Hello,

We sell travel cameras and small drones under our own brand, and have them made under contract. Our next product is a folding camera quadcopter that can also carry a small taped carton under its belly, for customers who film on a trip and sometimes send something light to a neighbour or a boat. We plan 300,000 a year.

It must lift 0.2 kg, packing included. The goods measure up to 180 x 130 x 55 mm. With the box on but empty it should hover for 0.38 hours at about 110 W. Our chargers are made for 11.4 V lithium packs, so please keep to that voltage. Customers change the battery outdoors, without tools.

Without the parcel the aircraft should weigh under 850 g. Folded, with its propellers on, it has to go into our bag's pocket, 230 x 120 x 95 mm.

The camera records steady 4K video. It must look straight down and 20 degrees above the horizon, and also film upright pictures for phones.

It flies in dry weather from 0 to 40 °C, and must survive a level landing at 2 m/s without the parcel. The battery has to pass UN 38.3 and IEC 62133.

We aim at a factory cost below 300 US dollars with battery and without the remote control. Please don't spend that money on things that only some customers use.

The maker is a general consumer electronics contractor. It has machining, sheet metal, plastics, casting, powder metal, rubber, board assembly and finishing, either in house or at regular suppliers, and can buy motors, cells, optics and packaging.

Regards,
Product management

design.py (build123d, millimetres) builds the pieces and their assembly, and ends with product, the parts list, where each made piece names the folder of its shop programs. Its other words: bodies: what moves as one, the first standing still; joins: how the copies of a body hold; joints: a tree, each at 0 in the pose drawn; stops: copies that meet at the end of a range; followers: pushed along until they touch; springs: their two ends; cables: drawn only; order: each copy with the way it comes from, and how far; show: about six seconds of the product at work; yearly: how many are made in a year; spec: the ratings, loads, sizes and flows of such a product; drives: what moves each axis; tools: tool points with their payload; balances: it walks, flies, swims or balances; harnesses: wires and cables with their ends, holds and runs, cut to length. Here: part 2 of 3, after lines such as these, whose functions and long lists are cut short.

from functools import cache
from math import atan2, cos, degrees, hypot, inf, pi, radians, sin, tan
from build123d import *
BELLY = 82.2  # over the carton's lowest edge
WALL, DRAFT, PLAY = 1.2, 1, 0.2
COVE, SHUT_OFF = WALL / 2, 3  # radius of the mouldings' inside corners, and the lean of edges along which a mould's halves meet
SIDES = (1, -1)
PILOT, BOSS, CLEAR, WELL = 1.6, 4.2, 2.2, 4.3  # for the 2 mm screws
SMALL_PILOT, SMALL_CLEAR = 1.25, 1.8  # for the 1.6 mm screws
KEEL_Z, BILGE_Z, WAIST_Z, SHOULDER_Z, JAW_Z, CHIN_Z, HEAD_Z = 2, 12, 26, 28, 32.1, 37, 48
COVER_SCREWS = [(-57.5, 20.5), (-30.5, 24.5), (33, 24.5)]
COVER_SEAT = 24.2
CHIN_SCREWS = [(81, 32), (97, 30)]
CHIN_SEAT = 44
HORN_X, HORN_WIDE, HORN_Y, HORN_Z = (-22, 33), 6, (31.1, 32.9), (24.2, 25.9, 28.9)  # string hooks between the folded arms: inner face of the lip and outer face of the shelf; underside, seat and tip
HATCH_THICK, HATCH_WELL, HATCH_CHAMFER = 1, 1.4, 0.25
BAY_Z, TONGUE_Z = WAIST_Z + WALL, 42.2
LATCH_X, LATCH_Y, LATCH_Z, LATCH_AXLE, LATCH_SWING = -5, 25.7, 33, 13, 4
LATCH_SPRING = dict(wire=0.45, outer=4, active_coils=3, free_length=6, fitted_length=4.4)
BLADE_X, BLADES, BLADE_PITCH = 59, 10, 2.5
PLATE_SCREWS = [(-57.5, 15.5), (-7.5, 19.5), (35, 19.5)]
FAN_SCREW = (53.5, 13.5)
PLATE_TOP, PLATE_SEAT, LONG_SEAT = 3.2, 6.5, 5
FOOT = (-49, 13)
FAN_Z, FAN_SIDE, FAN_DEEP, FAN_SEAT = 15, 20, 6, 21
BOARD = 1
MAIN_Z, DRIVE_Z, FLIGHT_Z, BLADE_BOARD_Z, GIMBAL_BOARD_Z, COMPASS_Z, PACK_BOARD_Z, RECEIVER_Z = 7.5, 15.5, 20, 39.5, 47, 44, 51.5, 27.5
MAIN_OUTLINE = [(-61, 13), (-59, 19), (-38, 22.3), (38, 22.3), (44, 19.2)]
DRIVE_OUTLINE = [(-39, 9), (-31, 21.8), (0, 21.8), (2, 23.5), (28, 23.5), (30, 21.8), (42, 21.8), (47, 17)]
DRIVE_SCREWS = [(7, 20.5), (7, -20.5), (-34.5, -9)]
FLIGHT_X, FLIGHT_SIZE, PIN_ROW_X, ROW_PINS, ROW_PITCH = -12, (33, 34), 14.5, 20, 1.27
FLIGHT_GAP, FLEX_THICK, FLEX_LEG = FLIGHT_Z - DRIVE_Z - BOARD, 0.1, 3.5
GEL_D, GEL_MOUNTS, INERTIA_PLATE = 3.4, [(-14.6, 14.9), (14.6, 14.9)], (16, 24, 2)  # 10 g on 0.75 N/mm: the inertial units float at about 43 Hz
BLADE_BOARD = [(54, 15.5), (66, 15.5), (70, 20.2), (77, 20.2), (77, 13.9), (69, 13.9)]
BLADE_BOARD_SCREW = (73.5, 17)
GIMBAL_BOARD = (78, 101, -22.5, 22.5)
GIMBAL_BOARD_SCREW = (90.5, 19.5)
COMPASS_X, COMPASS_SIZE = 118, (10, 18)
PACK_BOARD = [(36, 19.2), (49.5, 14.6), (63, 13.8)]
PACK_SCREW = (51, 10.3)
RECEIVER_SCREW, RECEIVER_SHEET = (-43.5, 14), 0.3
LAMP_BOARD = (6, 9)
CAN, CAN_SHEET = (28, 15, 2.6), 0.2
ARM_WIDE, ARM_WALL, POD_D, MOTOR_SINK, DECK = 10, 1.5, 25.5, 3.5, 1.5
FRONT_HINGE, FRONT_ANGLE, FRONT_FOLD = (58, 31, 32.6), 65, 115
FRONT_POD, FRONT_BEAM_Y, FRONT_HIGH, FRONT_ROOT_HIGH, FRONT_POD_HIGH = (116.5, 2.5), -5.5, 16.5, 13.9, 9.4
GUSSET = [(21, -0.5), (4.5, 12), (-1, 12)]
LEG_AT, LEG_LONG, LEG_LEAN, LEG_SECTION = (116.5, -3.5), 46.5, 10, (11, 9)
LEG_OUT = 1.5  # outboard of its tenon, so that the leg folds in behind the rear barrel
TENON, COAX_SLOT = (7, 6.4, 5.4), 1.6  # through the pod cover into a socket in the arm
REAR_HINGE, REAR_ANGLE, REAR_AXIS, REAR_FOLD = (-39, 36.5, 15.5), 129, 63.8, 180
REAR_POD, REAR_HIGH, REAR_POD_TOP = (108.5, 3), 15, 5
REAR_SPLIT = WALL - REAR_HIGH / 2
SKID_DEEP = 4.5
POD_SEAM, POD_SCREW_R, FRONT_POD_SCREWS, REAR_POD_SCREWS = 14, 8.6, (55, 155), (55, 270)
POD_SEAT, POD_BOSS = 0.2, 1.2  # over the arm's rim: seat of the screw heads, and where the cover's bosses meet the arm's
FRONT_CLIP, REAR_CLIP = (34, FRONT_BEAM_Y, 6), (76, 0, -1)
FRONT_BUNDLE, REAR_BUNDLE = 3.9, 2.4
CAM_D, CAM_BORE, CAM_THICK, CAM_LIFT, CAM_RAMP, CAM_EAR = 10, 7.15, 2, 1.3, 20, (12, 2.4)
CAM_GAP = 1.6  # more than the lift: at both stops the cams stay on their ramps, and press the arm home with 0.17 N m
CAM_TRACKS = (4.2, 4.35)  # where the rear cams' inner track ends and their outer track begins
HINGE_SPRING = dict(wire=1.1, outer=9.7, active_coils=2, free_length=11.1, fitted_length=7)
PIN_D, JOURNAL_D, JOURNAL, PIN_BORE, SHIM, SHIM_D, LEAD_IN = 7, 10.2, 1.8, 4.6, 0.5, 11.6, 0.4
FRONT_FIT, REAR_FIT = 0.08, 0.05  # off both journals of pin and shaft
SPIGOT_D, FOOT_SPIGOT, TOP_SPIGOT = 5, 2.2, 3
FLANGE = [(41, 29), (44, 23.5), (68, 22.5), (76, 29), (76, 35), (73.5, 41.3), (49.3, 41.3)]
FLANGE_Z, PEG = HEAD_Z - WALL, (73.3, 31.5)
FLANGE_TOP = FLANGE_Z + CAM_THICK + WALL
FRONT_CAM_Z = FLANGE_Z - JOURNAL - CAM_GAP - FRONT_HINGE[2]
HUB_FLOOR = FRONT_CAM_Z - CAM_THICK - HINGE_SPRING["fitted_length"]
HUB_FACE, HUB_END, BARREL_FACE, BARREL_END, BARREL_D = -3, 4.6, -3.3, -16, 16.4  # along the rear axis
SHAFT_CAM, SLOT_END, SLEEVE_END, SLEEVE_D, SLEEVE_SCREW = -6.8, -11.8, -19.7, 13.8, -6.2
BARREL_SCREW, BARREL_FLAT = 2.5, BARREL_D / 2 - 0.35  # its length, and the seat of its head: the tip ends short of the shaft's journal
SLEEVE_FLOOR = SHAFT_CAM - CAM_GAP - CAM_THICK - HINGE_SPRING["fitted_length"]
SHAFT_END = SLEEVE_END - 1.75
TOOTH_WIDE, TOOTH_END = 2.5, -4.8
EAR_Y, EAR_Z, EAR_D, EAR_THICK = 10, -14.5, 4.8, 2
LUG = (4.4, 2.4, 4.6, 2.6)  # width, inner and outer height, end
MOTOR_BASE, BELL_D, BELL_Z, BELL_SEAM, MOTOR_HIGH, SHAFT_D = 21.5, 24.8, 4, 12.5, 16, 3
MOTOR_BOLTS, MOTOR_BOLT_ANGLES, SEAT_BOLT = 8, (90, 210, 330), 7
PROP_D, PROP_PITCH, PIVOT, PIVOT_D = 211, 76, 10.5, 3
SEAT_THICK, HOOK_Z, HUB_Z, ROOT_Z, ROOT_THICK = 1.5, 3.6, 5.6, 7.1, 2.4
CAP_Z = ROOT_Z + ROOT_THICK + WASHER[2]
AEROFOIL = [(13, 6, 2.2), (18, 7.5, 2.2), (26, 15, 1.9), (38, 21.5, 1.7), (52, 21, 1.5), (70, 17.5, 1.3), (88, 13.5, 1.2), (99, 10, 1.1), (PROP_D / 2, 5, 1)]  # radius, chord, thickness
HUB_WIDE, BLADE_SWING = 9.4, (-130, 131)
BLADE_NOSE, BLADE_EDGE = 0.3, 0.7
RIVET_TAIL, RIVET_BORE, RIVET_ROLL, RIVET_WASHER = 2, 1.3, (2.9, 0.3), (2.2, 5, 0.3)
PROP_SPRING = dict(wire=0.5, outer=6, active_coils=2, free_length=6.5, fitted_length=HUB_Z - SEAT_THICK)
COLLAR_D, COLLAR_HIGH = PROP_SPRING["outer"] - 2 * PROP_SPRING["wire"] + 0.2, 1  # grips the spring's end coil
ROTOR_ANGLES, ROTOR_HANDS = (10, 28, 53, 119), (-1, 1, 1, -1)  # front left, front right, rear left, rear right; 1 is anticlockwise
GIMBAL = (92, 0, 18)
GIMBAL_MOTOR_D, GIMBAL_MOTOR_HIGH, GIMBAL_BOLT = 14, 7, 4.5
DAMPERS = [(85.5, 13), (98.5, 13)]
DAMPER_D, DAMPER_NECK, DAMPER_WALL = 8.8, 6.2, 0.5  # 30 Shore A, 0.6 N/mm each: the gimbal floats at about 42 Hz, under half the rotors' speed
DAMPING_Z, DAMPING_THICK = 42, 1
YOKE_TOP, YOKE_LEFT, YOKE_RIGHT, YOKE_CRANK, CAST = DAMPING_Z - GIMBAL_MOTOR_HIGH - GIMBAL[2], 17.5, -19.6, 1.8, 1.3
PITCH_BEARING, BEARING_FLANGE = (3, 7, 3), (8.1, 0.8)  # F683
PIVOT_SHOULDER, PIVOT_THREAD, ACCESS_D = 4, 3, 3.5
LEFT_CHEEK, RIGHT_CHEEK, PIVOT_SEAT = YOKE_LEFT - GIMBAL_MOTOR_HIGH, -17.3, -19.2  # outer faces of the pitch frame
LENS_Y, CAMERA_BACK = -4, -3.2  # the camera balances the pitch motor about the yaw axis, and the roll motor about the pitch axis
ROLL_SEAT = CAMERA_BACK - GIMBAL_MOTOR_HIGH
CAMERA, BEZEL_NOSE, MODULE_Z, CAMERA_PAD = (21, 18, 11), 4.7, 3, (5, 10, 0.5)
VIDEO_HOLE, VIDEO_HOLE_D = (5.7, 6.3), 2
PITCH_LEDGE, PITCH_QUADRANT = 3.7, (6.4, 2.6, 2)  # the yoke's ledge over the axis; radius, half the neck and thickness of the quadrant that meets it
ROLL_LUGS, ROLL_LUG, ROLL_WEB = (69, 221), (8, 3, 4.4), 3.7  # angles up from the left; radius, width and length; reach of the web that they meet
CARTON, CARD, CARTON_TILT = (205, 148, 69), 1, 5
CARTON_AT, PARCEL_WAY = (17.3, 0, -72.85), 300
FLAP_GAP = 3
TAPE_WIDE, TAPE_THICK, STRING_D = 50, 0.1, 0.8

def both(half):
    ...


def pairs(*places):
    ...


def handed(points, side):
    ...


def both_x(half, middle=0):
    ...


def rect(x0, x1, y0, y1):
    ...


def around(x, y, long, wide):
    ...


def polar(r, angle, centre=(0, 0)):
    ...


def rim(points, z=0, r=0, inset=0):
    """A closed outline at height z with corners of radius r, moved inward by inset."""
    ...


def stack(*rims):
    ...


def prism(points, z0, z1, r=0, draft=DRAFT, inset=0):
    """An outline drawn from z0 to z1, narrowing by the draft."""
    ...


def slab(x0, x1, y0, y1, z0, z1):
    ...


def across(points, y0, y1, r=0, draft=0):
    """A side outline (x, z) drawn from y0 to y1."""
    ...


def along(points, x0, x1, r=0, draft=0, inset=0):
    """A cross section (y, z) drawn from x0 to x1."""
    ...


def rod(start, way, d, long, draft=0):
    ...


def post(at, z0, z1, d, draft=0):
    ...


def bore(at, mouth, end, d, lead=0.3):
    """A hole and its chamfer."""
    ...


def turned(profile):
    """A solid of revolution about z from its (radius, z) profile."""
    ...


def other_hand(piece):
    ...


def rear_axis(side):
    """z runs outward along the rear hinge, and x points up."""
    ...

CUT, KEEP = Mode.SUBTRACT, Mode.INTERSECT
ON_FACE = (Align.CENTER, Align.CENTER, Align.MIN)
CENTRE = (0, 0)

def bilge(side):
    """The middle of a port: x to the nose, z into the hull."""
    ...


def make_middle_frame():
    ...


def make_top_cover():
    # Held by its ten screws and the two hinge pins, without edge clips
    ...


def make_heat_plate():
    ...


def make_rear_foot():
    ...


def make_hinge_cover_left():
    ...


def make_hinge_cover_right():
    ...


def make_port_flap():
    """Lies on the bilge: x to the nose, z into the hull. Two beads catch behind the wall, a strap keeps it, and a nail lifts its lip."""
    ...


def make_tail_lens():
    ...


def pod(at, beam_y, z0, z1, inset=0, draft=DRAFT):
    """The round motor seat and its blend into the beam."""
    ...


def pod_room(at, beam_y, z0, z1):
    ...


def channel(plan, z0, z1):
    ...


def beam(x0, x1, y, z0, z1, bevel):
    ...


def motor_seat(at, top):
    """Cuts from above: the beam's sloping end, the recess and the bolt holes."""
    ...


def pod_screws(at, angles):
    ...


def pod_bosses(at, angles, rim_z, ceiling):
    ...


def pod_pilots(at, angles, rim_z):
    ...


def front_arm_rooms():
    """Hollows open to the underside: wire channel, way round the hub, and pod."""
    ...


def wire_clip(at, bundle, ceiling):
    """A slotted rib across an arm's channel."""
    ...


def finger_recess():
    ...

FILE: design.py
@cache
def make_front_arm_left():
    front, ceiling = FRONT_BEAM_Y - ARM_WIDE / 2, FRONT_POD_HIGH - MOTOR_SINK - DECK
    with BuildPart() as part:
        add(beam(9, FRONT_POD[0] - 2, FRONT_BEAM_Y, 0, FRONT_HIGH, 1.2))
        add(Pos(22, 0) * Rot(0, 0, -20) * across([(-30, FRONT_ROOT_HIGH), (1, FRONT_ROOT_HIGH), (7, FRONT_HIGH + 1), (-30, FRONT_HIGH + 1)], -20, 20), mode=CUT)
        add(prism([(-1, -6), (9.5, front + 0.1), (21, front + 0.1), *GUSSET], 0, FRONT_ROOT_HIGH, draft=0.6))
        add([post(CENTRE, 0, FRONT_ROOT_HIGH, 13.2, 0.6), prism(around(0, 0, CAM_EAR[0] + 2.8, CAM_EAR[1] + 2.8), 0, FRONT_ROOT_HIGH, 1, 0.6)])
        add(pod(FRONT_POD, FRONT_BEAM_Y, 0, FRONT_POD_HIGH))
        add(front_arm_rooms(), mode=CUT)
        add(wire_clip(FRONT_CLIP, FRONT_BUNDLE, FRONT_HIGH - ARM_WALL))
        add([*pod_bosses(FRONT_POD, FRONT_POD_SCREWS, 0, ceiling), prism(around(LEG_AT[0], LEG_AT[1] - 0.4, TENON[0] + 2.2, TENON[1] + 3.8), ceiling, 0, 0.6, 0.6)])
        add([prism(around(*LEG_AT, *TENON[:2]), 0, ceiling, draft=0.55, inset=-0.06), prism(around(LEG_AT[0] - TENON[0] / 2, LEG_AT[1], 3, COAX_SLOT), 0, 2.6, draft=2)], mode=CUT)
        add([*motor_seat(FRONT_POD, FRONT_POD_HIGH), *pod_pilots(FRONT_POD, FRONT_POD_SCREWS, 0), finger_recess()], mode=CUT)
        add(prism([(9, -3), (19, -1.5), (9, 6)], FRONT_ROOT_HIGH, FRONT_ROOT_HIGH - 0.9, 0.8, 10), mode=CUT)
        add([post(CENTRE, HUB_FLOOR, FRONT_ROOT_HIGH - 2.5, CAM_D, -0.55), *bore(CENTRE, FRONT_ROOT_HIGH, FRONT_ROOT_HIGH - 2.5, JOURNAL_D), *bore(CENTRE, HUB_FLOOR, 0, PIN_D)], mode=CUT)
        add(prism(around(0, 0, *CAM_EAR), FRONT_CAM_Z - CAM_THICK - CAM_LIFT, FRONT_HIGH, draft=-0.55, inset=-0.05), mode=CUT)
        add(across(rect(-CAM_EAR[0] / 2, CAM_EAR[0] / 2, 0, FRONT_HIGH), -3, 3) & prism(around(0, 0, *CAM_EAR), FRONT_ROOT_HIGH - 0.5, FRONT_HIGH, draft=-40), mode=CUT)  # leads the ears in
    return part.part


def make_front_arm_right():
    return other_hand(make_front_arm_left())


def lid_lips(x0, x1, y, z):
    # Two low lips melt into the channel's walls as the shear joint of the weld; drawn as welded
    inner = ARM_WIDE / 2 - ARM_WALL
    return [slab(x0, x1, y + side * inner, y + side * (inner - 0.9), z, z + 0.8) for side in SIDES]


def pod_cover(floor, at, angles):
    """The end of an arm's floor, which comes off to reach the motor's screws."""
    with BuildPart() as part:
        add(floor)
        split(bisect_by=Plane.YZ.offset(at[0] - POD_SEAM), keep=Keep.TOP)
        for place in pod_screws(at, angles):
            add(post(place, 0, POD_BOSS, 5, 2))
            add([post(place, -WALL, POD_SEAT, 3.3, 2), post(place, 0, POD_BOSS, SMALL_CLEAR)], mode=CUT)
    return part.part


def front_floor():
    y0, y1 = FRONT_BEAM_Y - ARM_WIDE / 2, FRONT_BEAM_Y + ARM_WIDE / 2
    return [prism([(18, y0), (FRONT_POD[0] - 2, y0), (FRONT_POD[0] - 2, y1), (26, y1)], 0, -WALL, draft=8), *pod(FRONT_POD, FRONT_BEAM_Y, 0, -WALL, draft=8)]


@cache
def make_front_lid_left():
    with BuildPart() as part:
        add(front_floor())
        split(bisect_by=Plane.YZ.offset(FRONT_POD[0] - POD_SEAM - PLAY), keep=Keep.BOTTOM)
        add(lid_lips(30, FRONT_POD[0] - 22, FRONT_BEAM_Y, 0))
    return part.part


def make_front_lid_right():
    return other_hand(make_front_lid_left())


@cache
def make_front_pod_cover_left():
    with BuildPart() as part:
        add(pod_cover(front_floor(), FRONT_POD, FRONT_POD_SCREWS))
        add(prism(around(*LEG_AT, *TENON[:2]), 0, -WALL, draft=0, inset=-0.05), mode=CUT)
    return part.part


def make_front_pod_cover_right():
    return other_hand(make_front_pod_cover_left())


def leg_middle(z):
    return LEG_OUT + z * tan(radians(LEG_LEAN))


def leg_section(z, inset=0):
    long, wide = LEG_SECTION
    x = leg_middle(z)
    return rim(both([(x - long / 2, 1.6), (x - long / 4, wide / 2), (x + long / 4, wide / 2), (x + long / 2, 1.6)]), z, 1.5, inset)


@cache
def leg_body():
    """The hollow leg with its tenon, before it is split round the antenna. The antenna's lead leaves by a slot in the tenon."""
    long, wide, high = TENON
    with BuildPart() as part:
        loft([Face(leg_section(0)), Face(leg_section(-LEG_LONG))], ruled=True)
        with BuildSketch():
            Polygon(*both_x([(long / 2 - 0.04, -wide / 2), (long / 2, 0), (long / 2 - 0.04, wide / 2)]), align=None)
        extrude(amount=high)
        chamfer(part.edges().group_by(Axis.Z)[-1], LEAD_IN)
        loft([Face(leg_section(-2, 1.4)), Face(leg_section(WALL - LEG_LONG, 1.4))], ruled=True, mode=CUT)
        add([slab(-1.5, 1.5, -1.2, 1.2, -3, high - 1.8), slab(-long, 0, -COAX_SLOT / 2, COAX_SLOT / 2, WALL, high - 1.8)], mode=CUT)
    return part.part


def make_leg():
    with BuildPart() as part:
        add(leg_body())
        split(bisect_by=Plane.XZ, keep=Keep.TOP)
        for z in (-14, -34):  # saddles for the antenna
            add(across(around(leg_middle(z), z, 4, 1.2), -3.5, -0.3, draft=DRAFT))
    return part.part


def make_leg_cover():
    with BuildPart() as part:
        add(leg_body())
        split(bisect_by=Plane.XZ, keep=Keep.BOTTOM)
    return part.part


def make_leg_sole():
    with BuildPart() as part:
        extrude(Face(leg_section(0, 0.8)), 1.5, dir=(0, 0, 1))
    return part.part


def make_arm_lens():
    """Wraps the tip of the front pod; its origin is on the motor's axis."""
    r = POD_D / 2
    with BuildPart() as part:
        add(prism(both([(r - 3, 6.5), (r + 2.2, 4)]), 0, 7.5, 1.5, 3))
        add(post(CENTRE, 0, 8, POD_D + 0.1, DRAFT), mode=CUT)
        add(prism(rect(r - 1.2, r + 1, -3.3, 3.3), 0, 3.5, draft=2))
    return part.part


HUB_AXIS = Plane((0, 0, 0), x_dir=(0, 0, 1), z_dir=(*polar(1, REAR_AXIS - REAR_ANGLE), 0)).location


def hub_socket():
    """Takes the shaft's two lugs, and lets the wires turn between them."""
    wide, inner, outer, end = LUG
    return [HUB_AXIS * prism(around(0, 0, 2 * outer + 0.05, wide + 0.05), end, HUB_FACE - 1, draft=-0.55), HUB_AXIS * prism(rect(-inner, inner, -7.5, 5.8), end + 0.5, HUB_FACE - 1, 1, -DRAFT)]


def rear_arm_rooms():
    half = ARM_WIDE / 2 - ARM_WALL
    x, y = REAR_POD
    with BuildPart() as part:
        add(channel([(6.2, -half), (x - 18, -half), (x - 18, half), (2.8, half)], -REAR_HIGH / 2 - 1, REAR_HIGH / 2 - ARM_WALL))
        add(channel([(x - 26, -half), (x - 10, -half), (x - 9.2, y - 4), (x - 10, y + 2), (x - 13, y + 2), (x - 18, half - 0.5), (x - 26, half - 0.5)], -REAR_HIGH / 2 - 1, REAR_POD_TOP - 1.1))
        add(pod_room(REAR_POD, 0, REAR_SPLIT - 1, REAR_POD_TOP - MOTOR_SINK - DECK))
    return part.part


@cache
def make_rear_arm_left():
    r = REAR_HIGH / 2
    with BuildPart() as part:
        add(beam(-5, REAR_POD[0] - 2, 0, REAR_SPLIT, r, 0.6))
        add([HUB_AXIS * slab(-10, 10, 0, 20, -20, 20), HUB_AXIS * slab(-10, 10, -20, 20, -20, HUB_FACE)], mode=CUT)
        add(HUB_AXIS * turned([(0, HUB_FACE), (r - 0.05, HUB_FACE), (r - 0.05, HUB_END - 1), (r - 1, HUB_END), (0, HUB_END)]))
        add(pod(REAR_POD, 0, REAR_SPLIT, REAR_POD_TOP))
        add(rear_arm_rooms(), mode=CUT)
        add(wire_clip(REAR_CLIP, REAR_BUNDLE, REAR_HIGH / 2 - ARM_WALL))
        add(pod_bosses(REAR_POD, REAR_POD_SCREWS, REAR_SPLIT, REAR_POD_TOP - MOTOR_SINK - DECK))
        add([*motor_seat(REAR_POD, REAR_POD_TOP), *pod_pilots(REAR_POD, REAR_POD_SCREWS, REAR_SPLIT), *hub_socket()], mode=CUT)
        add([post(CENTRE, -LUG[2] - WALL, -r, 3.5), post(CENTRE, 0, -r, SMALL_CLEAR)], mode=CUT)
    return part.part


def make_rear_arm_right():
    return other_hand(make_rear_arm_left())


def rear_floor():
    x, half = REAR_POD[0], ARM_WIDE / 2
    return [prism([(7.4, -half), (x - 2, -half), (x - 2, half), (4, half)], 0, -WALL, draft=8), *pod(REAR_POD, 0, 0, -WALL, draft=8)]


@cache
def make_rear_lid_left():
    with BuildPart() as part:
        add(rear_floor())
        split(bisect_by=Plane.YZ.offset(REAR_POD[0] - POD_SEAM - PLAY), keep=Keep.BOTTOM)
        add(lid_lips(12, REAR_POD[0] - 20, 0, 0))
    return part.part


def make_rear_lid_right():
    return other_hand(make_rear_lid_left())


@cache
def make_rear_pod_cover_left():
    x = REAR_POD[0]
    with BuildPart() as part:
        add(pod_cover(rear_floor(), REAR_POD, REAR_POD_SCREWS))
        add(stack(rim(rect(x - 11, x + 11, -2.3, 2.3), -WALL, 1), rim(rect(x - 9, x + 10, -1.6, 1.6), -WALL - SKID_DEEP, 1)))
        add(prism(rect(x - 8, x + 9, -0.9, 0.9), 0, -SKID_DEEP, 0.6, 4), mode=CUT)
    return part.part


def make_rear_pod_cover_right():
    return other_hand(make_rear_pod_cover_left())


# ---- Hinges
def lobe(fold, r0, r1):
    """A ramped cam lobe on z = 0, as wide as leaves two of them CAM_GAP apart at both ends of the fold."""
    def sector(angle, z):
        return rim([polar(2, -angle / 2), polar(9, -angle / 2), (12, 0), polar(9, angle / 2), polar(2, angle / 2)], z)
    width = fold / 2 + CAM_RAMP * (CAM_GAP / CAM_LIFT - 1)
    return stack(sector(width + CAM_RAMP, 0), sector(width - CAM_RAMP, CAM_LIFT)) & turned(rect(r0, r1, 0, CAM_LIFT))


def front_lobes(inside):
    return [Rot(0, 0, turn) * lobe(FRONT_FOLD, inside / 2, CAM_D / 2) for turn in (0, 180)]


def rear_lobes(inside):
    """Each lobe has a track of its own, so that over half a turn it meets only its own mate."""
    return [lobe(REAR_FOLD, CAM_TRACKS[1], CAM_D / 2), Rot(0, 0, 180) * lobe(REAR_FOLD, inside / 2, CAM_TRACKS[0])]


def cam_ring(lobes):
    with BuildPart() as part:
        with BuildSketch():
            Circle(CAM_D / 2)
            RectangleRounded(*CAM_EAR, 0.4)
            Circle(CAM_BORE / 2, mode=CUT)
        extrude(amount=-CAM_THICK)
        chamfer(part.edges().group_by(Axis.Z)[0], 0.15)
        add(lobes)
    return part.part


def make_front_cam():
    return cam_ring(front_lobes(CAM_BORE))


def make_rear_cam():
    return cam_ring([Rot(0, 0, 90) * one for one in rear_lobes(CAM_BORE)])


def make_hinge_pin():
    """From its shoulder on the frame: a spigot at each end, two journals for the arm, the fixed cam, and a head keyed to the flange."""
    r, big, spigot = (PIN_D - FRONT_FIT) / 2, (JOURNAL_D - FRONT_FIT) / 2, SPIGOT_D / 2
    under, top = FLANGE_Z - JAW_Z, FLANGE_TOP + TOP_SPIGOT - JAW_Z
    with BuildPart() as part:
        add(turned([(0, -FOOT_SPIGOT), (spigot - LEAD_IN, -FOOT_SPIGOT), (spigot, LEAD_IN - FOOT_SPIGOT), (spigot, 0), (r - 0.2, 0), (r, LEAD_IN), (r, under - JOURNAL), (big, under - JOURNAL),
                    (big, under), (CAM_D / 2, under), (CAM_D / 2, under + CAM_THICK), (spigot, under + CAM_THICK), (spigot, top - LEAD_IN), (spigot - LEAD_IN, top), (0, top)]))
        with BuildSketch(Plane.XY.offset(under)):
            RectangleRounded(*CAM_EAR, 0.4)
        extrude(amount=CAM_THICK)
        add([Pos(0, 0, under - JOURNAL) * Rot(180, 0, 0) * one for one in front_lobes(PIN_D - 1)])
        add([post(CENTRE, top, under - JOURNAL, 2.8, DRAFT), post(CENTRE, -FOOT_SPIGOT, 6.5, 2), post(CENTRE, 6.5, 7.4, 1.6)], mode=CUT)
    return part.part


@cache
def make_hinge_flange_left():
    """Ribbed top flange of a front hinge, with the seat of the pin's head and the stop for the folded arm."""
    at, top, seat = FRONT_HINGE[:2], FLANGE_Z + WALL, FLANGE_Z + CAM_THICK
    keyed = Pos(*at) * Rot(0, 0, FRONT_ANGLE + FRONT_FOLD / 2)
    (x0, y0), (x1, y1) = GUSSET[:2]
    stop = Pos(*at) * Rot(0, 0, FRONT_ANGLE + FRONT_FOLD) * Pos(x0, y0) * Rot(0, 0, degrees(atan2(y1 - y0, x1 - x0)))
    with BuildPart() as part:
        add(prism(FLANGE, FLANGE_Z, top, 1, 2))
        add([post(at, top, seat + WALL, CAM_D + 2.6, 3), keyed * prism(around(0, 0, *CAM_EAR), top, seat + WALL, 0.4, 3, -WALL)])
        add([prism(around(x, 29, 1.2, 9), top, top + 1.4, 0.4, 4) for x in (48, 68)] + [prism(rect(46, 72, 29.4, 30.6), top, top + 1.4, 0.4, 4)])
        add([post(at, FLANGE_Z, seat, CAM_D + 0.2, 2), keyed * prism(around(0, 0, *CAM_EAR), FLANGE_Z, seat, 0.4, 2, -0.1)], mode=CUT)
        add([post(PEG, FLANGE_Z, FLANGE_Z - 2, 2.1, 1), post(PEG, FLANGE_Z - 2, FLANGE_Z - 2.7, 2, 25)])
        add(stop * prism(rect(6.5, 10.5, -1.4, 0.1), FLANGE_Z, FLANGE_Z - 2.8, 0.3, 0))
        add(post(at, seat, FLANGE_TOP, SPIGOT_D - 0.02), mode=CUT)  # pressed on the pin
    return part.part


def make_hinge_flange_right():
    return other_hand(make_hinge_flange_left())


def make_hinge_shim():
    with BuildPart() as part:
        Cylinder(SHIM_D / 2, SHIM, align=ON_FACE)
        Hole(PIN_D / 2 + 0.1)
    return part.part


def make_rear_shaft():
    """Hollow for the motor wires, with a cam under its head, a stop tooth beside it, and two lugs that key the arm."""
    wide, inner, outer, end = LUG
    r, big, groove = (PIN_D - REAR_FIT) / 2, (JOURNAL_D - REAR_FIT) / 2, SHAFT_END + 1
    with BuildPart() as part:
        add(turned([(0, SHAFT_END), (r - 0.3, SHAFT_END), (r, SHAFT_END + 0.3), (r, groove), (3, groove), (3, SLEEVE_END), (r, SLEEVE_END), (r, SHAFT_CAM),
                    (big, SHAFT_CAM), (big, TOOTH_END), (CAM_D / 2, TOOTH_END), (CAM_D / 2, HUB_FACE), (0, HUB_FACE)]))
        add(slab(-SLEEVE_D / 2, 0, -TOOTH_WIDE / 2, TOOTH_WIDE / 2, TOOTH_END, HUB_FACE) & post(CENTRE, TOOTH_END, HUB_FACE, SLEEVE_D - 2 * PLAY))
        add([Pos(0, 0, SHAFT_CAM) * Rot(180, 0, 180) * one for one in rear_lobes(PIN_BORE + 1)])
        for side in SIDES:
            lug = rect(side * inner, side * outer, -wide / 2, wide / 2)
            add([prism(lug, HUB_FACE, end - 0.7, 0.6, 0), prism(lug, end - 0.7, end, 0.6, 28)])
        add([*bore(CENTRE, SHAFT_END, SHAFT_CAM, PIN_BORE, 0.2), *bore(CENTRE, HUB_FACE, SHAFT_CAM, PIN_BORE, 0.08)], mode=CUT)
        add(rod((0, 0, 0), (-1, 0, 0), 1.6, outer), mode=CUT)
    return part.part


def sleeve_moulding():
    """Holds the spring and the sliding cam. The shaft's tooth runs over the low half of its rim and stops on the high half; a screw on each side takes the lift to the frame."""
    with BuildPart() as part:
        add(post(CENTRE, BARREL_FACE, SLEEVE_END, SLEEVE_D))
        with BuildSketch(Plane.YZ):
            with Locations((EAR_Y / 2, EAR_Z)):
                SlotCenterToCenter(EAR_Y, EAR_D)
            with Locations((EAR_Y, EAR_Z)):
                Circle(CLEAR / 2, mode=CUT)
        extrude(amount=EAR_THICK / 2, both=True)
        add([post(CENTRE, BARREL_FACE, SLEEVE_FLOOR, CAM_D), *bore(CENTRE, SLEEVE_FLOOR, SLEEVE_END, PIN_D - PLAY, LEAD_IN)], mode=CUT)
        add([slab(-SLEEVE_D, SLEEVE_D, -TOOTH_WIDE / 2, TOOTH_WIDE / 2, SLOT_END, BARREL_FACE), slab(-SLEEVE_D, SLEEVE_D, 0, SLEEVE_D, TOOTH_END - PLAY, BARREL_FACE)], mode=CUT)
    return part.part


def make_rear_sleeve():
    with BuildPart() as part:
        add(sleeve_moulding())
        add([post(CENTRE, BARREL_FACE, SLOT_END - PLAY, JOURNAL_D), post(CENTRE, SLEEVE_FLOOR, SLEEVE_END, PIN_D)], mode=CUT)
        add(rod((0, 0, SLEEVE_SCREW), (0, -1, 0), 2, SLEEVE_D), mode=CUT)
    return part.part


def coil(spring):
    with BuildPart() as part:
        Cylinder(spring["outer"] / 2, spring["fitted_length"], align=ON_FACE)
        Hole(spring["outer"] / 2 - spring["wire"])
    return part.part


def make_hinge_spring():
    return coil(HINGE_SPRING)


def make_propeller_spring():
    return coil(PROP_SPRING)


def make_latch_spring():
    return coil(LATCH_SPRING)


# ---- Propellers, from the top of the bell
def arc_block(r0, r1, z0, z1, start, end):
    return Rot(0, 0, start) * Solid.revolve(Face(Wire.make_polygon([(r, 0, z) for r, z in rect(r0, r1, z0, z1)])), end - start, Axis.Z)


def hook_windows():
    """Under each bayonet hook: the lug's pocket, and the lower way in past the detent lip."""
    return [arc_block(5.3, 7.7, -1, z, turn + a, turn + b) for turn in (90, 270) for z, a, b in ((HOOK_Z, -16, 16), (HOOK_Z - 0.4, 16, 27))]


@cache
def make_seat_ccw():
    """The closed end of each hook drives the hub, so that running tightens the bayonet. The collar keeps the spring while the propeller is off."""
    with BuildPart() as part:
        Cylinder(9.6, SEAT_THICK, align=ON_FACE)
        Cylinder(COLLAR_D / 2, SEAT_THICK + COLLAR_HIGH, align=ON_FACE)
        chamfer(part.edges().group_by(Axis.Z)[-1], 0.3)
        add([arc_block(5.5, 9, SEAT_THICK, HOOK_Z + WALL, turn - 32, turn + 25) for turn in (90, 270)])
        add(hook_windows(), mode=CUT)
        Hole(SHAFT_D / 2 + 0.05)
        with Locations((SEAT_BOLT, 0), (-SEAT_BOLT, 0)):
            Hole(CLEAR / 2)
    return part.part


def make_seat_cw():
    return other_hand(make_seat_ccw())


@cache
def make_propeller_hub_ccw():
    """A key follows each lug. On a seat of the other hand the keys land on the hooks, and the lugs can't get under."""
    low = HOOK_Z - 1.3
    with BuildPart() as part:
        with BuildSketch(Plane.XY.offset(HUB_Z)):
            SlotCenterToCenter(2 * PIVOT, HUB_WIDE)
        extrude(amount=ROOT_Z - HUB_Z)
        add([post(CENTRE, HUB_Z, low, HUB_WIDE - 0.04, 0.5), post(CENTRE, ROOT_Z, CAP_Z, 8, DRAFT)])
        add(slab(-1.5, 1.5, -HUB_WIDE / 2, HUB_WIDE / 2, low, HUB_Z))  # flats over the lugs, flush with the plate
        add([arc_block(4, 7.4, low, HOOK_Z, turn - 15, turn + 15) for turn in (90, 270)])
        add([arc_block(4, 7.5, HOOK_Z + 0.1, HUB_Z, turn + 29, turn + 43) for turn in (90, 270)])
        add([post(CENTRE, low, HUB_Z, 6.6, DRAFT), post(CENTRE, HUB_Z, CAP_Z, SHAFT_D + 0.1)], mode=CUT)
        add([post((side * PIVOT, 0), HUB_Z, CAP_Z, PIVOT_D + 0.05) for side in SIDES], mode=CUT)
    return part.part


def make_propeller_hub_cw():
    return other_hand(make_propeller_hub_ccw())


def make_hub_cap():
    with BuildPart() as part:
        with BuildSketch():
            SlotCenterToCenter(2 * PIVOT, HUB_WIDE)
        extrude(amount=WALL)
        chamfer(part.edges().group_by(Axis.Z)[-1], 0.4)
        with Locations((PIVOT, 0), (-PIVOT, 0)):
            Hole(PIVOT_D / 2 + 0.025)
    return part.part


def blade_pin_profile(tail):
    """The rivet from its hollow tail, whose end is given, round to the top of its head."""
    top = CAP_Z + WALL
    return [(0, HUB_Z), (RIVET_BORE / 2, HUB_Z), *tail, (RIVET_TAIL / 2, HUB_Z), (PIVOT_D / 2, HUB_Z), (PIVOT_D / 2, top), (2.4, top), (2.4, top + 0.6), (2.1, top + 0.9), (0, top + 0.9)]


def make_blade_pin():
    """A semi-tubular shoulder rivet. Its tail is rolled over a steel washer that sits on the shoulder, so that setting doesn't load the hub."""
    z, (d, thick) = HUB_Z - RIVET_WASHER[2], RIVET_ROLL
    with BuildPart() as part:
        add(turned(blade_pin_profile([(RIVET_BORE / 2, z - thick), (d / 2, z - thick), (d / 2, z), (RIVET_TAIL / 2, z)])))
    return part.part


def blade_line(radius, chord, thick, face):
    """Points from the nose to the trailing edge on the upper (1) or lower (-1) face, or on the camber line (0)."""
    grown = min(max((radius - 17) / 13, 0), 1)
    slope = grown * min(PROP_PITCH / (2 * pi * radius), 0.34)
    points = []
    for t, full in ((BLADE_NOSE / chord, 0), (0.15, 0.78), (0.35, 1), (0.7, 0.6), (1, 0)):
        y = chord * (0.5 - 0.1 * grown - t)
        points.append(Vector(radius - PIVOT, y, ROOT_THICK / 2 + y * slope + grown * 0.16 * chord * t * (1 - t) + face * (BLADE_EDGE + full * (thick - BLADE_EDGE)) / 2))
    return points


@cache
def make_blade_ccw():
    sections = []
    for row in AEROFOIL:
        upper, lower = blade_line(*row, 1), blade_line(*row, -1)[::-1]
        nose = Edge.make_three_point_arc(lower[-1], (lower[-1] + upper[0]) / 2 + Vector(0, BLADE_NOSE, 0), upper[0])
        sections.append(Face(Wire([Edge.make_spline(upper), Edge.make_line(upper[-1], lower[0]), Edge.make_spline(lower), nose])))
    with BuildPart() as part:
        loft(sections)
        Cylinder(4.3, ROOT_THICK, align=ON_FACE)
        Hole(PIVOT_D / 2 + 0.1)
    return part.part


def make_blade_cw():
    return other_hand(make_blade_ccw())


# ---- Gimbal, from the crossing of its axes
def make_damping_plate():
    with BuildPart() as part:
        with BuildSketch():
            add(Face(rim(both([(-6.5, 5), (-11.3, 8), (-11.3, 17.8), (11.3, 17.8)]), 0, 1.5)))
            with Locations(*[(x - GIMBAL[0], y) for x, y in pairs(*DAMPERS)]):
                Circle(DAMPER_NECK / 2, mode=CUT)
            with Locations(*pairs((0, GIMBAL_BOLT))):
                Circle(SMALL_CLEAR / 2, mode=CUT)
            with Locations(*pairs((GIMBAL_BOARD_SCREW[0] - GIMBAL[0], GIMBAL_BOARD_SCREW[1]))):
                Circle(3.2, mode=CUT)
        extrude(amount=DAMPING_THICK)
    return part.part


def make_damper():
    """A thin-walled rubber ball with a neck and a pull-through head at each end."""
    gap, neck = DAMPING_Z - CHIN_Z - WALL, DAMPER_NECK / 2
    top, inside, lip = gap + DAMPING_THICK, neck - DAMPER_WALL, neck + 0.6
    with BuildPart() as part:
        with BuildSketch(Plane.XZ):
            Polygon((inside, -WALL - 0.8), (neck + 0.1, -WALL - 0.8), (lip, -WALL - 0.5), (lip, -WALL), (neck, -WALL), (neck, 0), (neck + 0.2, 0),
                    (neck + 0.2, gap), (neck, gap), (neck, top), (lip, top), (lip, top + 0.5), (neck + 0.1, top + 0.8), (inside, top + 0.8), align=None)
            with Locations(((DAMPER_D - gap) / 2, gap / 2)):
                Circle(gap / 2)
                Circle(gap / 2 - DAMPER_WALL, mode=CUT)
            Polygon(*rect(0, inside, -1, top), align=None, mode=CUT)
        revolve(axis=Axis.Z)
    return part.part


def make_gimbal_yoke():
    """Its right arm is cranked out to the bearing, below the walls of the bay; the ledge under the crank stops the pitch."""
    r, under = GIMBAL_MOTOR_D / 2, YOKE_TOP - CAST
    left, right, inner = YOKE_LEFT + CAST, YOKE_RIGHT - PITCH_BEARING[2] + BEARING_FLANGE[1], YOKE_RIGHT + YOKE_CRANK
    outline = [(right, -9), (right, 5.5), (inner - 1.6, 8.5), (inner - 1.6, YOKE_TOP - 1), (inner - 0.6, YOKE_TOP), (left - 1, YOKE_TOP), (left, YOKE_TOP - 1), (left, -9),
               (YOKE_LEFT, -9), (YOKE_LEFT, under), (inner, under), (inner, PITCH_LEDGE), (YOKE_RIGHT, PITCH_LEDGE), (YOKE_RIGHT, -9)]
    with BuildPart() as part:
        add([across([(-5, YOKE_TOP), (-5, under), (-4, 0), (4, 0), (5, under), (5, YOKE_TOP)], right, left), post(CENTRE, under, YOKE_TOP, 2 * r)])
        add([rod((0, left, 0), (0, -1, 0), 2 * r, 4), rod((0, right, 0), (0, 1, 0), 10, 4)])
        add(along(outline, 0, r + 1, draft=0.55) + along(outline, 0, -r - 1, draft=0.55), mode=KEEP)
        add([post(at, under, YOKE_TOP, SMALL_CLEAR) for at in pairs((0, GIMBAL_BOLT))], mode=CUT)
        add([rod((side * GIMBAL_BOLT, YOKE_LEFT, 0), (0, 1, 0), SMALL_CLEAR, CAST) for side in SIDES], mode=CUT)
        add([Plane.XZ * cut for cut in bore(CENTRE, -right, -YOKE_RIGHT, PITCH_BEARING[1] - 0.01, 0.2)], mode=CUT)  # press seat of an F683 bearing, whose flange is the stop
    return part.part


def quadrant_notch():
    """Lets the driver past the stop quadrant to the pitch motor's front screw."""
    radius, neck, _ = PITCH_QUADRANT
    return prism(rect(neck + 0.1, radius + 1, YOKE_RIGHT, RIGHT_CHEEK + CAST), 0, -ACCESS_D / 2, draft=SHUT_OFF)


def make_pitch_frame():
    """A stirrup between the pitch motor and the pivot screw, which carries the roll motor behind the axis."""
    r, back = GIMBAL_MOTOR_D / 2, ROLL_SEAT - CAST
    (radius, neck, thick), face = PITCH_QUADRANT, PIVOT_SEAT + PLAY
    plan = [(r + 1, LEFT_CHEEK), (back + 1.5, LEFT_CHEEK), (back, LEFT_CHEEK - 1.5), (back, RIGHT_CHEEK + 3), (back + 3, RIGHT_CHEEK), (r + 1, RIGHT_CHEEK), (r + 1, RIGHT_CHEEK + CAST),
            (ROLL_SEAT + 2.3, RIGHT_CHEEK + CAST), (ROLL_SEAT, RIGHT_CHEEK + CAST + 2.3), (ROLL_SEAT, LEFT_CHEEK - CAST - 0.8), (ROLL_SEAT + 0.8, LEFT_CHEEK - CAST), (r + 1, LEFT_CHEEK - CAST)]
    with BuildPart() as part:
        add([slab(back, 0, RIGHT_CHEEK, LEFT_CHEEK, -3.5, 3.5), rod((back, LENS_Y, 0), (1, 0, 0), 2 * r, CAST)])
        add([rod((0, LEFT_CHEEK, 0), (0, -1, 0), 2 * r, CAST), rod((-0.8, RIGHT_CHEEK, 0), (0, 1, 0), 7, CAST)])
        add(prism(plan, 0, r + 1, draft=0.55) + prism(plan, 0, -r - 1, draft=0.55), mode=KEEP)
        add(rod((0, PIVOT_SEAT, 0), (0, 1, 0), 4.4, RIGHT_CHEEK + CAST / 2 - PIVOT_SEAT))
        add((prism(rect(-neck, radius, face, face + thick), 0, -radius - 1) & rod((0, face, 0), (0, 1, 0), 2 * radius, thick)) - quadrant_notch())
        add([prism(rect(ROLL_SEAT - 0.5, ROLL_SEAT + ROLL_WEB, LENS_Y - r - 3, LENS_Y - r - 2 * PLAY), 0, side * CAST / 2, draft=3) for side in SIDES])  # stops the roll
        add([rod((side * GIMBAL_BOLT, LEFT_CHEEK, 0), (0, -1, 0), SMALL_CLEAR, CAST) for side in SIDES], mode=CUT)
        add([rod((back, LENS_Y + side * GIMBAL_BOLT, 0), (1, 0, 0), SMALL_CLEAR, CAST) for side in SIDES], mode=CUT)
        add(rod((0, PIVOT_SEAT, 0), (0, 1, 0), 2, 4), mode=CUT)
        add(rod((-GIMBAL_BOLT, RIGHT_CHEEK, 0), (0, 1, 0), ACCESS_D, CAST), mode=CUT)  # lets the driver through to the pitch motor's rear screw
    return part.part

def make_camera_shell():
    """z runs along the lens. A pedestal takes the module's heat, through a gap pad; two lugs beside the roll motor are its stops."""
    (wide, high, deep), (lug_r, lug_wide, lug_long) = CAMERA, ROLL_LUG
    with BuildPart() as part:
        add(stack(rim(around(0, 0, high, wide), 0, 5.5, 0.7), rim(around(0, 0, high, wide), 0.4, 5.5, 0.3), rim(around(0, 0, high, wide), deep, 5.5)))
        add(prism(around(0, 0, high, wide), deep, CAST, 5.5, 2, 1.1), mode=CUT)
        add(prism(around(0, 0, *CAMERA_PAD[:2]), CAST, MODULE_Z - CAMERA_PAD[2], 0.5, 5, -0.2))
        add([Rot(0, 0, 90 + angle) * prism(around(lug_r, 0, CAST, lug_wide), 0.5, -lug_long, 0.3, 2) for angle in ROLL_LUGS])
        with Locations((GIMBAL_BOLT, 0), (-GIMBAL_BOLT, 0)):
            Hole(SMALL_CLEAR / 2)
        add(post(VIDEO_HOLE, 0, CAST, VIDEO_HOLE_D), mode=CUT)
    return part.part


def make_camera_bezel():
    wide, high, deep = CAMERA
    with BuildPart() as part:
        add([prism(around(0, 0, high, wide), 0, WALL, 5.5, 8), post(CENTRE, WALL, BEZEL_NOSE, 14, 3), prism(around(0, 0, high, wide), 0, -1, 5.5, 3, 1.2)])
        add([prism(around(0, 0, high, wide), 0, -1, 5.5, -3, 2.1), post(CENTRE, 0, BEZEL_NOSE, 11.4, DRAFT)], mode=CUT)
    return part.part


# ---- Boards and shields
def board(outline, screws=(), r=1):
    with BuildPart() as part:
        extrude(Face(rim(outline, 0, r)), BOARD, dir=(0, 0, 1))
        if screws:
            with Locations(*screws):
                Hole(CLEAR / 2)
    return part.part


def make_drive_board():
    return board(both(DRIVE_OUTLINE), DRIVE_SCREWS)


def make_main_board():
    return board(both(MAIN_OUTLINE), pairs(*PLATE_SCREWS))


def make_flight_controller():
    return board(around(0, 0, *FLIGHT_SIZE))


def make_inertia_plate():
    """Stiffens the flight controller, and tunes it on its gel mounts."""
    with BuildPart() as part:
        with BuildSketch():
            RectangleRounded(*INERTIA_PLATE[:2], 2)
        extrude(amount=INERTIA_PLATE[2])
    return part.part


def make_blade_board():
    return board(both(BLADE_BOARD), pairs(BLADE_BOARD_SCREW))


def make_gimbal_board():
    return board(rect(*GIMBAL_BOARD), pairs(GIMBAL_BOARD_SCREW))


def make_compass_board():
    return board(around(0, 0, *COMPASS_SIZE), [CENTRE])


def make_battery_board():
    return board(both(PACK_BOARD), pairs(PACK_SCREW))


def make_lamp_board():
    return board(around(0, 0, *LAMP_BOARD))


def folded_flap(long, reach, thick):
    """A quarter bend of inner radius thick and its flap: it leaves a sheet lying under z = 0 at x = 0, and hangs to -reach."""
    with BuildPart() as part:
        with BuildSketch(Plane.XZ):
            with Locations((0, -2 * thick)):
                Circle(2 * thick)
                Circle(thick, mode=CUT)
                Rectangle(2 * thick, 2 * thick, align=Align.MIN, mode=KEEP)
            with Locations((thick, -reach)):
                Rectangle(thick, reach - 2 * thick, align=Align.MIN)
        extrude(amount=long / 2, both=True)
    return part.part


def make_shield_can():
    long, wide = CAN[0] - 4 * CAN_SHEET, CAN[1] - 4 * CAN_SHEET
    with BuildPart() as part:
        add(slab(-long / 2, long / 2, -wide / 2, wide / 2, CAN[2] - CAN_SHEET, CAN[2]))
        for turn, out, edge in ((0, long, wide), (90, wide, long), (180, long, wide), (270, wide, long)):
            add(Rot(0, 0, turn) * Pos(out / 2, 0, CAN[2]) * folded_flap(edge - 1, CAN[2], CAN_SHEET))
    return part.part


def make_receiver_shield():
    with BuildPart() as part:
        extrude(Face(rim(both([(-59, 5), (-64, 5), (-64, 14), (-52, 14), (-47, 22), (-40.5, 22)]), 0, 1)), RECEIVER_SHEET, dir=(0, 0, 1))
        with Locations(*pairs(RECEIVER_SCREW)):
            Hole(CLEAR / 2)
    return part.part


# ---- Parcel
def make_carton():
    """Four walls fold up from the bottom; the end flaps lie inside, and the side flaps meet under the tape."""
    long, wide, high = CARTON
    x, y, bend = long / 2, wide / 2, 2 * CARD
    with BuildPart() as part:
        Box(long - 2 * bend, wide - 2 * bend, CARD, align=ON_FACE)  # butted corners, and no seam under the bottom tape
        for side in SIDES:
            add(Plane((0, side * (y - bend), 0), x_dir=(0, side, 0), z_dir=(0, 0, -1)) * folded_flap(long - 2 * bend - 1, high / 2, CARD))
            add(Plane((side * (x - bend), 0, 0), x_dir=(side, 0, 0), z_dir=(0, 0, -1)) * folded_flap(wide - 2 * bend - 1, high / 2, CARD))
            add(slab(-x, x, side * y, side * (y - CARD), bend + 0.5, high - bend))
            add(slab(side * x, side * (x - CARD), CARD + PLAY - y, y - CARD - PLAY, bend + 0.5, high - bend - CARD))
            add(Plane((0, side * y, high - bend), x_dir=(0, 0, 1), z_dir=(0, side, 0)) * folded_flap(long, y - 0.25, CARD))
            add(Plane((side * x, 0, high - bend - CARD), x_dir=(0, 0, 1), z_dir=(side, 0, 0)) * folded_flap(wide - 2 * (bend + FLAP_GAP), y / 2, CARD))
    return part.part


def tape(leg):
    x = CARTON[0] / 2
    with BuildPart() as part:
        add(slab(-x - TAPE_THICK, x + TAPE_THICK, -TAPE_WIDE / 2, TAPE_WIDE / 2, -TAPE_THICK, leg))
        add(slab(-x, x, -TAPE_WIDE, TAPE_WIDE, 0, leg), mode=CUT)
    return part.part


PARCEL = Pos(*CARTON_AT) * Rot(0, -CARTON_TILT, 0)


def string_path(x):
    """One loop: twice under the carton, and behind the lip of a hook on each side."""
    r = STRING_D / 2
    gap, on_carton = r + PLAY, x - CARTON_AT[0] + CARTON[2] * sin(radians(CARTON_TILT))
    strands = []
    for dx in (-HORN_WIDE / 2 - gap, HORN_WIDE / 2 + gap):
        strand = [(PARCEL * Pos(on_carton + dx, CARTON[1] / 2 + gap, z)).position for z in (-r - TAPE_THICK, CARTON[2] + r)]
        strands.append(strand + [Vector(x + dx, HORN_Y[0] - gap, HORN_Z[1] + gap)])
    half = strands[0] + strands[1][::-1]
    return half + [Vector(p.X, -p.Y, p.Z) for p in half[::-1]]


# ---- Bought parts
def screw(d, long, head_d, head_high, socket=0, point=False):
    with BuildPart() as part:
        tip = [(0.1 * d, -long), (d / 2, 0.8 * d - long)] if point else [(0.38 * d, -long), (d / 2, 0.12 * d - long)]
        crown = (0.9, 0.46) if socket else (0.5, 0.32)
        add(turned([(0, -long), *tip, (d / 2, 0), (head_d / 2, 0), (head_d / 2, crown[0] * head_high), (crown[1] * head_d, head_high), (0, head_high)]))
        with BuildSketch(Plane.XY.offset(head_high)):
            if socket:
                RegularPolygon(socket / 2, 6, major_radius=False)
            else:
                Rectangle(d, d / 4)
                Rectangle(d / 4, d)
        extrude(amount=-0.55 * head_high, mode=CUT)
    return part.part


def ring(bore, outside, high):
    with BuildPart() as part:
        Cylinder(outside / 2, high, align=ON_FACE)
        if bore:
            Hole(bore / 2)
    return part.part


def block(long, wide, high, r=0):
    with BuildPart() as part:
        Box(long, wide, high, align=ON_FACE)
        if r:
            fillet(part.edges().filter_by(Axis.X), r)
    return part.part


def make_e_clip():
    with BuildPart() as part:
        add(ring(6, 12, 0.7))
        add(prism([(0, -2.6), (7, -3.4), (7, 3.4), (0, 2.6)], 0, 1, draft=0), mode=CUT)
    return part.part


def make_motor_base():
    with BuildPart() as part:
        add(turned([(3.5, 0), (MOTOR_BASE / 2, 0), (MOTOR_BASE / 2, 3), (4.5, 3), (4.5, 12.5), (3.5, 12.5), (3.5, 9.5), (2.8, 9.5), (2.8, 4.2), (3.5, 4.2)]))
        add([post(polar(MOTOR_BOLTS, a), 0, 3, 2) for a in MOTOR_BOLT_ANGLES], mode=CUT)
    return part.part


def make_motor_stator():
    """Twelve wound teeth on a 20 x 8 stack."""
    with BuildPart() as part:
        with BuildSketch(Plane.XY.offset(4.5)):
            Circle(10)
            Circle(9.3, mode=CUT)
            with PolarLocations(9.6, 12, 15):
                Rectangle(2, 1.2, mode=CUT)
            with PolarLocations(7.4, 12):
                Rectangle(4.4, 2.6)
            Circle(5.8)
            Circle(4.5, mode=CUT)
        extrude(amount=8)
    return part.part


def make_motor_bell():
    """With its fourteen magnets, shaft and retaining clip."""
    r, shaft = BELL_D / 2, SHAFT_D / 2
    with BuildPart() as part:
        add(turned([(0, 0.3), (2.4, 0.3), (2.4, 1.1), (shaft - 0.03, 1.1), (shaft - 0.03, 12.6), (2.2, 12.6), (2.2, 13.2), (11.6, 13.2), (11.6, BELL_Z), (r, BELL_Z),
                    (r, BELL_SEAM - 0.2), (r - 0.25, BELL_SEAM), (r, BELL_SEAM + 0.2), (r, MOTOR_HIGH - 1.5), (r - 1.5, MOTOR_HIGH), (shaft, MOTOR_HIGH), (shaft, MOTOR_HIGH + 8), (0, MOTOR_HIGH + 8)]))
        with Locations((0, 0, 8.5)), PolarLocations(11, 14):
            Box(1.5, 3.8, 8)
        add([post((side * SEAT_BOLT, 0), 13, MOTOR_HIGH, 2) for side in SIDES], mode=CUT)
        add([arc_block(9.7, 10.7, 13, MOTOR_HIGH, a + 10, a + 50) for a in range(0, 360, 60)], mode=CUT)
    return part.part


def make_gimbal_stator():
    with BuildPart() as part:
        add(turned([(1.5, 0), (GIMBAL_MOTOR_D / 2, 0), (GIMBAL_MOTOR_D / 2, 2.2), (5.5, 2.2), (5.5, 4.7), (1.5, 4.7)]))
        add([post((side * GIMBAL_BOLT, 0), 0, 2.6, 1.6) for side in SIDES], mode=CUT)
    return part.part


def make_gimbal_rotor():
    r, top = GIMBAL_MOTOR_D / 2, GIMBAL_MOTOR_HIGH
    with BuildPart() as part:
        add(turned([(0, 0.3), (1.45, 0.3), (1.45, 4.8), (5.7, 4.8), (5.7, 2.4), (r, 2.4), (r, top), (0, top)]))
        add([post((side * GIMBAL_BOLT, 0), 4.8, top, 1.6) for side in SIDES], mode=CUT)
    return part.part


def make_pitch_bearing_outer_ring():
    _, outside, wide = PITCH_BEARING
    with BuildPart() as part:
        add([ring(4.6, outside, wide), Pos(0, 0, wide - BEARING_FLANGE[1]) * ring(4.6, *BEARING_FLANGE)])
    return part.part


def make_pitch_pin():
    """A shoulder screw that slips through the bearing, which floats on it; its origin is at the shoulder."""
    with BuildPart() as part:
        add([Pos(0, 0, PIVOT_SHOULDER) * screw(2, PIVOT_SHOULDER + PIVOT_THREAD, 4.5, 1.5, socket=1.5), ring(0, PITCH_BEARING[0] - 0.02, PIVOT_SHOULDER)])
    return part.part


def camera_module(side, deep, lens, long):
    with BuildPart() as part:
        Box(side, side, deep, align=ON_FACE)
        Cylinder(lens / 2, long, align=ON_FACE)
        add(post(CENTRE, long, long - 0.4, 0.75 * lens, 45), mode=CUT)
    return part.part


def make_fan_frame():
    with BuildPart() as part:
        add(prism(around(0, 0, FAN_SIDE, FAN_SIDE), 0, FAN_DEEP, 1.5, 0))
        Hole(9.3)
        Cylinder(4.5, 1, align=ON_FACE)
        with PolarLocations(7, 4, 45):
            Box(6, 1, 1, align=ON_FACE)
        Cylinder(1.5, 4.5, align=ON_FACE)
    return part.part


def make_fan_rotor():
    with BuildPart() as part:
        add(turned([(1.55, 1.2), (4.5, 1.2), (4.5, 5.6), (0, 5.6), (0, 4.55), (1.55, 4.55)]))
        with Locations((0, 0, 3.4)), PolarLocations(6.3, 7):
            Box(4.8, 4, 0.5, rotation=(45, 0, 0))
    return part.part


def make_blade_plug():
    with BuildPart() as part:
        Box(6, 28, 1.7, align=ON_FACE)
        with GridLocations(0, BLADE_PITCH, 1, BLADES):
            Box(3.6, 0.6, 8.5, align=ON_FACE)
    return part.part


def make_blade_socket():
    with BuildPart() as part:
        Box(6, 26, PACK_BOARD_Z - TONGUE_Z - PLAY, align=ON_FACE)
        with GridLocations(0, BLADE_PITCH, 1, BLADES):
            Box(4, 0.6, 7.2, align=ON_FACE, mode=CUT)
    return part.part


def make_flex_jumper():
    """Soldered to both boards at x = 0, with a slack loop between them."""
    with BuildPart() as part:
        with BuildSketch(Plane.XZ):
            with Locations((0, FLIGHT_GAP / 2)):
                SlotCenterToCenter(2 * FLEX_LEG, FLIGHT_GAP)
                SlotCenterToCenter(2 * FLEX_LEG, FLIGHT_GAP - 2 * FLEX_THICK, mode=CUT)
            Polygon(*rect(0.8, 10, -1, 10), align=None, mode=CUT)
        extrude(amount=ROW_PINS * ROW_PITCH / 2, both=True)
    return part.part


# ---- Places
BODY = Pos(0, 0, BELLY)
FLIP = Rot(180, 0, 0)
FORWARD = Rot(0, 90, 0)
FRONT_ARMS = [BODY * Pos(FRONT_HINGE[0], side * FRONT_HINGE[1], FRONT_HINGE[2]) * Rot(0, 0, side * FRONT_ANGLE) for side in SIDES]
REAR_ARMS = [BODY * Pos(REAR_HINGE[0], side * REAR_HINGE[1], REAR_HINGE[2]) * Rot(0, 0, side * REAR_ANGLE) for side in SIDES]
BARRELS = [BODY * rear_axis(side) for side in SIDES]
SLEEVES = [barrel * Rot(0, 0, 90 - 90 * side) for barrel, side in zip(BARRELS, SIDES)]
PODS = [arm * Pos(*at) for arm, at in zip(FRONT_ARMS + REAR_ARMS, pairs(FRONT_POD, REAR_POD))]
MOTORS = [at * Pos(0, 0, top - MOTOR_SINK) * Rot(0, 0, turn) for at, top, turn in zip(PODS, [FRONT_POD_HIGH] * 2 + [REAR_POD_TOP] * 2, (0, -2 * MOTOR_BOLT_ANGLES[0]) * 2)]
BELLS = [Pos(motor.position) * Rot(0, 0, angle) for motor, angle in zip(MOTORS, ROTOR_ANGLES)]
PROPS = [bell * Pos(0, 0, MOTOR_HIGH) for bell in BELLS]
PIVOTS = [prop * Rot(0, 0, turn) * Pos(PIVOT, 0) for prop in PROPS for turn in (0, 180)]
POD_SCREWS = [arm * Pos(*at, z + POD_SEAT) * FLIP for arms, z, places in ((FRONT_ARMS, 0, pod_screws(FRONT_POD, FRONT_POD_SCREWS)), (REAR_ARMS, REAR_SPLIT, pod_screws(REAR_POD, REAR_POD_SCREWS)))
              for arm, side in zip(arms, SIDES) for at in handed(places, side)]
LEGS = [arm * Pos(*at, -WALL) for arm, at in zip(FRONT_ARMS, pairs(LEG_AT))]
ANTENNAS = [leg * Pos(LEG_OUT, 0) * Rot(0, LEG_LEAN, 0) * Pos(0, 0, -43) for leg in LEGS]
LAMPS = [at * Pos(7.6, 0, 0) for at in PODS[:2]]
CROSS = BODY * Pos(*GIMBAL)
GIMBAL_MOTORS = [CROSS * Pos(0, 0, YOKE_TOP + GIMBAL_MOTOR_HIGH) * FLIP * Rot(0, 0, 90), CROSS * Pos(0, YOKE_LEFT, 0) * Rot(90, 0, 0),
                 CROSS * Pos(ROLL_SEAT, LENS_Y, 0) * FORWARD * Rot(0, 0, 90)]
GIMBAL_ROTORS = [*GIMBAL_MOTORS[:2], GIMBAL_MOTORS[2] * Rot(0, 0, -90)]
LENS = CROSS * Pos(CAMERA_BACK, LENS_Y, 0) * FORWARD
LATCHES = [BODY * Plane((LATCH_X, side * LATCH_Y, LATCH_Z), x_dir=(-side, 0, 0), z_dir=(0, side, 0)).location for side in SIDES]
FLAPS = [BODY * bilge(side) for side in SIDES]
FAN = BODY * Pos(FAN_SCREW[0] - FAN_DEEP / 2, 0, FAN_Z) * FORWARD
MAIN = BODY * Pos(0, 0, MAIN_Z)
RECEIVER_X = -51.5

if __name__ == "__main__":
    tapping, long_tapping, small_tapping = screw(2, 6, 3.8, 1.66, point=True), screw(2, 8, 3.8, 1.66, point=True), screw(1.6, 5, 3.04, 1.33, point=True)
    m2x4, wafer_screw, m16x3, socket_screw = screw(2, 4, 4, 1.6), screw(2, 6, 7, 0.8), screw(1.6, 3, 3.2, 1.3), screw(2, BARREL_SCREW, 3.8, 1.3, socket=1.5)
    base, stator, bell, bearing = make_motor_base(), make_motor_stator(), make_motor_bell(), ring(3, 7, 3)
    hub_cw, cap, pin, prop_spring = make_propeller_hub_cw(), make_hub_cap(), make_blade_pin(), make_propeller_spring()
    seat_cw, blade_cw, front_cam, rear_cam, hinge_spring = make_seat_cw(), make_blade_cw(), make_front_cam(), make_rear_cam(), make_hinge_spring()
    shaft, sleeve, leg, leg_cover, can = make_rear_shaft(), make_rear_sleeve(), make_leg(), make_leg_cover(), make_shield_can()
    assembly = Compound(children=[
        BODY * make_middle_frame(),  # Middle frame-1
        BODY * make_top_cover(),  # Top cover-1
        BODY * make_heat_plate(),  # Heat plate-1
        BODY * make_tail_lens(),  # Tail lens-1
        BODY * Pos(0, 0, SHOULDER_Z) * make_hinge_cover_left(),  # Hinge cover left-1
        BODY * Pos(0, 0, SHOULDER_Z) * make_hinge_cover_right(),  # Hinge cover right-1
        *[place * make_port_flap() for place in FLAPS],  # Port flap
        *[BODY * Pos(*at, KEEL_Z) * make_rear_foot() for at in pairs(FOOT)],  # Rear foot
        *[BODY * Pos(*at, COVER_SEAT + WALL) * tapping for at in pairs(*COVER_SCREWS)],  # Cover screw
        *[BODY * Pos(*at, CHIN_SEAT - WALL) * FLIP * tapping for at in pairs(*CHIN_SCREWS)],  # Chin screw
        *[BODY * Pos(*at, PLATE_SEAT) * FLIP * tapping for at in pairs(*PLATE_SCREWS)],  # Plate screw
        *[BODY * Pos(*at, LONG_SEAT) * FLIP * long_tapping for at in pairs(FAN_SCREW)],  # Long plate screw
        *[BODY * Pos(*at, SHOULDER_Z + HATCH_WELL) * FLIP * small_tapping for at in pairs(PEG)],  # Hinge cover screw
        FRONT_ARMS[0] * make_front_arm_left(),  # Front arm left-1
        FRONT_ARMS[1] * make_front_arm_right(),  # Front arm right-1
        FRONT_ARMS[0] * make_front_lid_left(),  # Front lid left-1
        FRONT_ARMS[1] * make_front_lid_right(),  # Front lid right-1
        FRONT_ARMS[0] * make_front_pod_cover_left(),  # Front pod cover left-1
        FRONT_ARMS[1] * make_front_pod_cover_right(),  # Front pod cover right-1
        *[place * leg for place in LEGS],  # Leg
        *[place * leg_cover for place in LEGS],  # Leg cover
        *[place * Pos(leg_middle(-LEG_LONG), 0, -LEG_LONG - 1.5) * make_leg_sole() for place in LEGS],  # Leg sole
        *[place * block(5, 0.6, 33) for place in ANTENNAS],  # Antenna
        *[place * make_arm_lens() for place in PODS[:2]],  # Arm lens
        *[place * make_lamp_board() for place in LAMPS],  # Lamp board
        BODY * make_hinge_flange_left(),  # Hinge flange left-1
        BODY * make_hinge_flange_right(),  # Hinge flange right-1
        *[arm * Pos(0, 0, FRONT_CAM_Z) * front_cam for arm in FRONT_ARMS],  # Front cam
        *[arm * Pos(0, 0, -SHIM) * Rot(0, 0, side * FRONT_FOLD / 2) * make_hinge_pin() for arm, side in zip(FRONT_ARMS, SIDES)],  # Hinge pin
        *[arm * Pos(0, 0, HUB_FLOOR) * hinge_spring for arm in FRONT_ARMS],  # Hinge spring
        *[arm * Pos(0, 0, -SHIM) * make_hinge_shim() for arm in FRONT_ARMS],  # Hinge shim
        *[arm * Pos(0, 0, -SHIM - FOOT_SPIGOT) * FLIP * wafer_screw for arm in FRONT_ARMS],  # Hinge screw
        REAR_ARMS[0] * make_rear_arm_left(),  # Rear arm left-1
        REAR_ARMS[1] * make_rear_arm_right(),  # Rear arm right-1
        REAR_ARMS[0] * Pos(0, 0, REAR_SPLIT) * make_rear_lid_left(),  # Rear lid left-1
        REAR_ARMS[1] * Pos(0, 0, REAR_SPLIT) * make_rear_lid_right(),  # Rear lid right-1
        REAR_ARMS[0] * Pos(0, 0, REAR_SPLIT) * make_rear_pod_cover_left(),  # Rear pod cover left-1
        REAR_ARMS[1] * Pos(0, 0, REAR_SPLIT) * make_rear_pod_cover_right(),  # Rear pod cover right-1
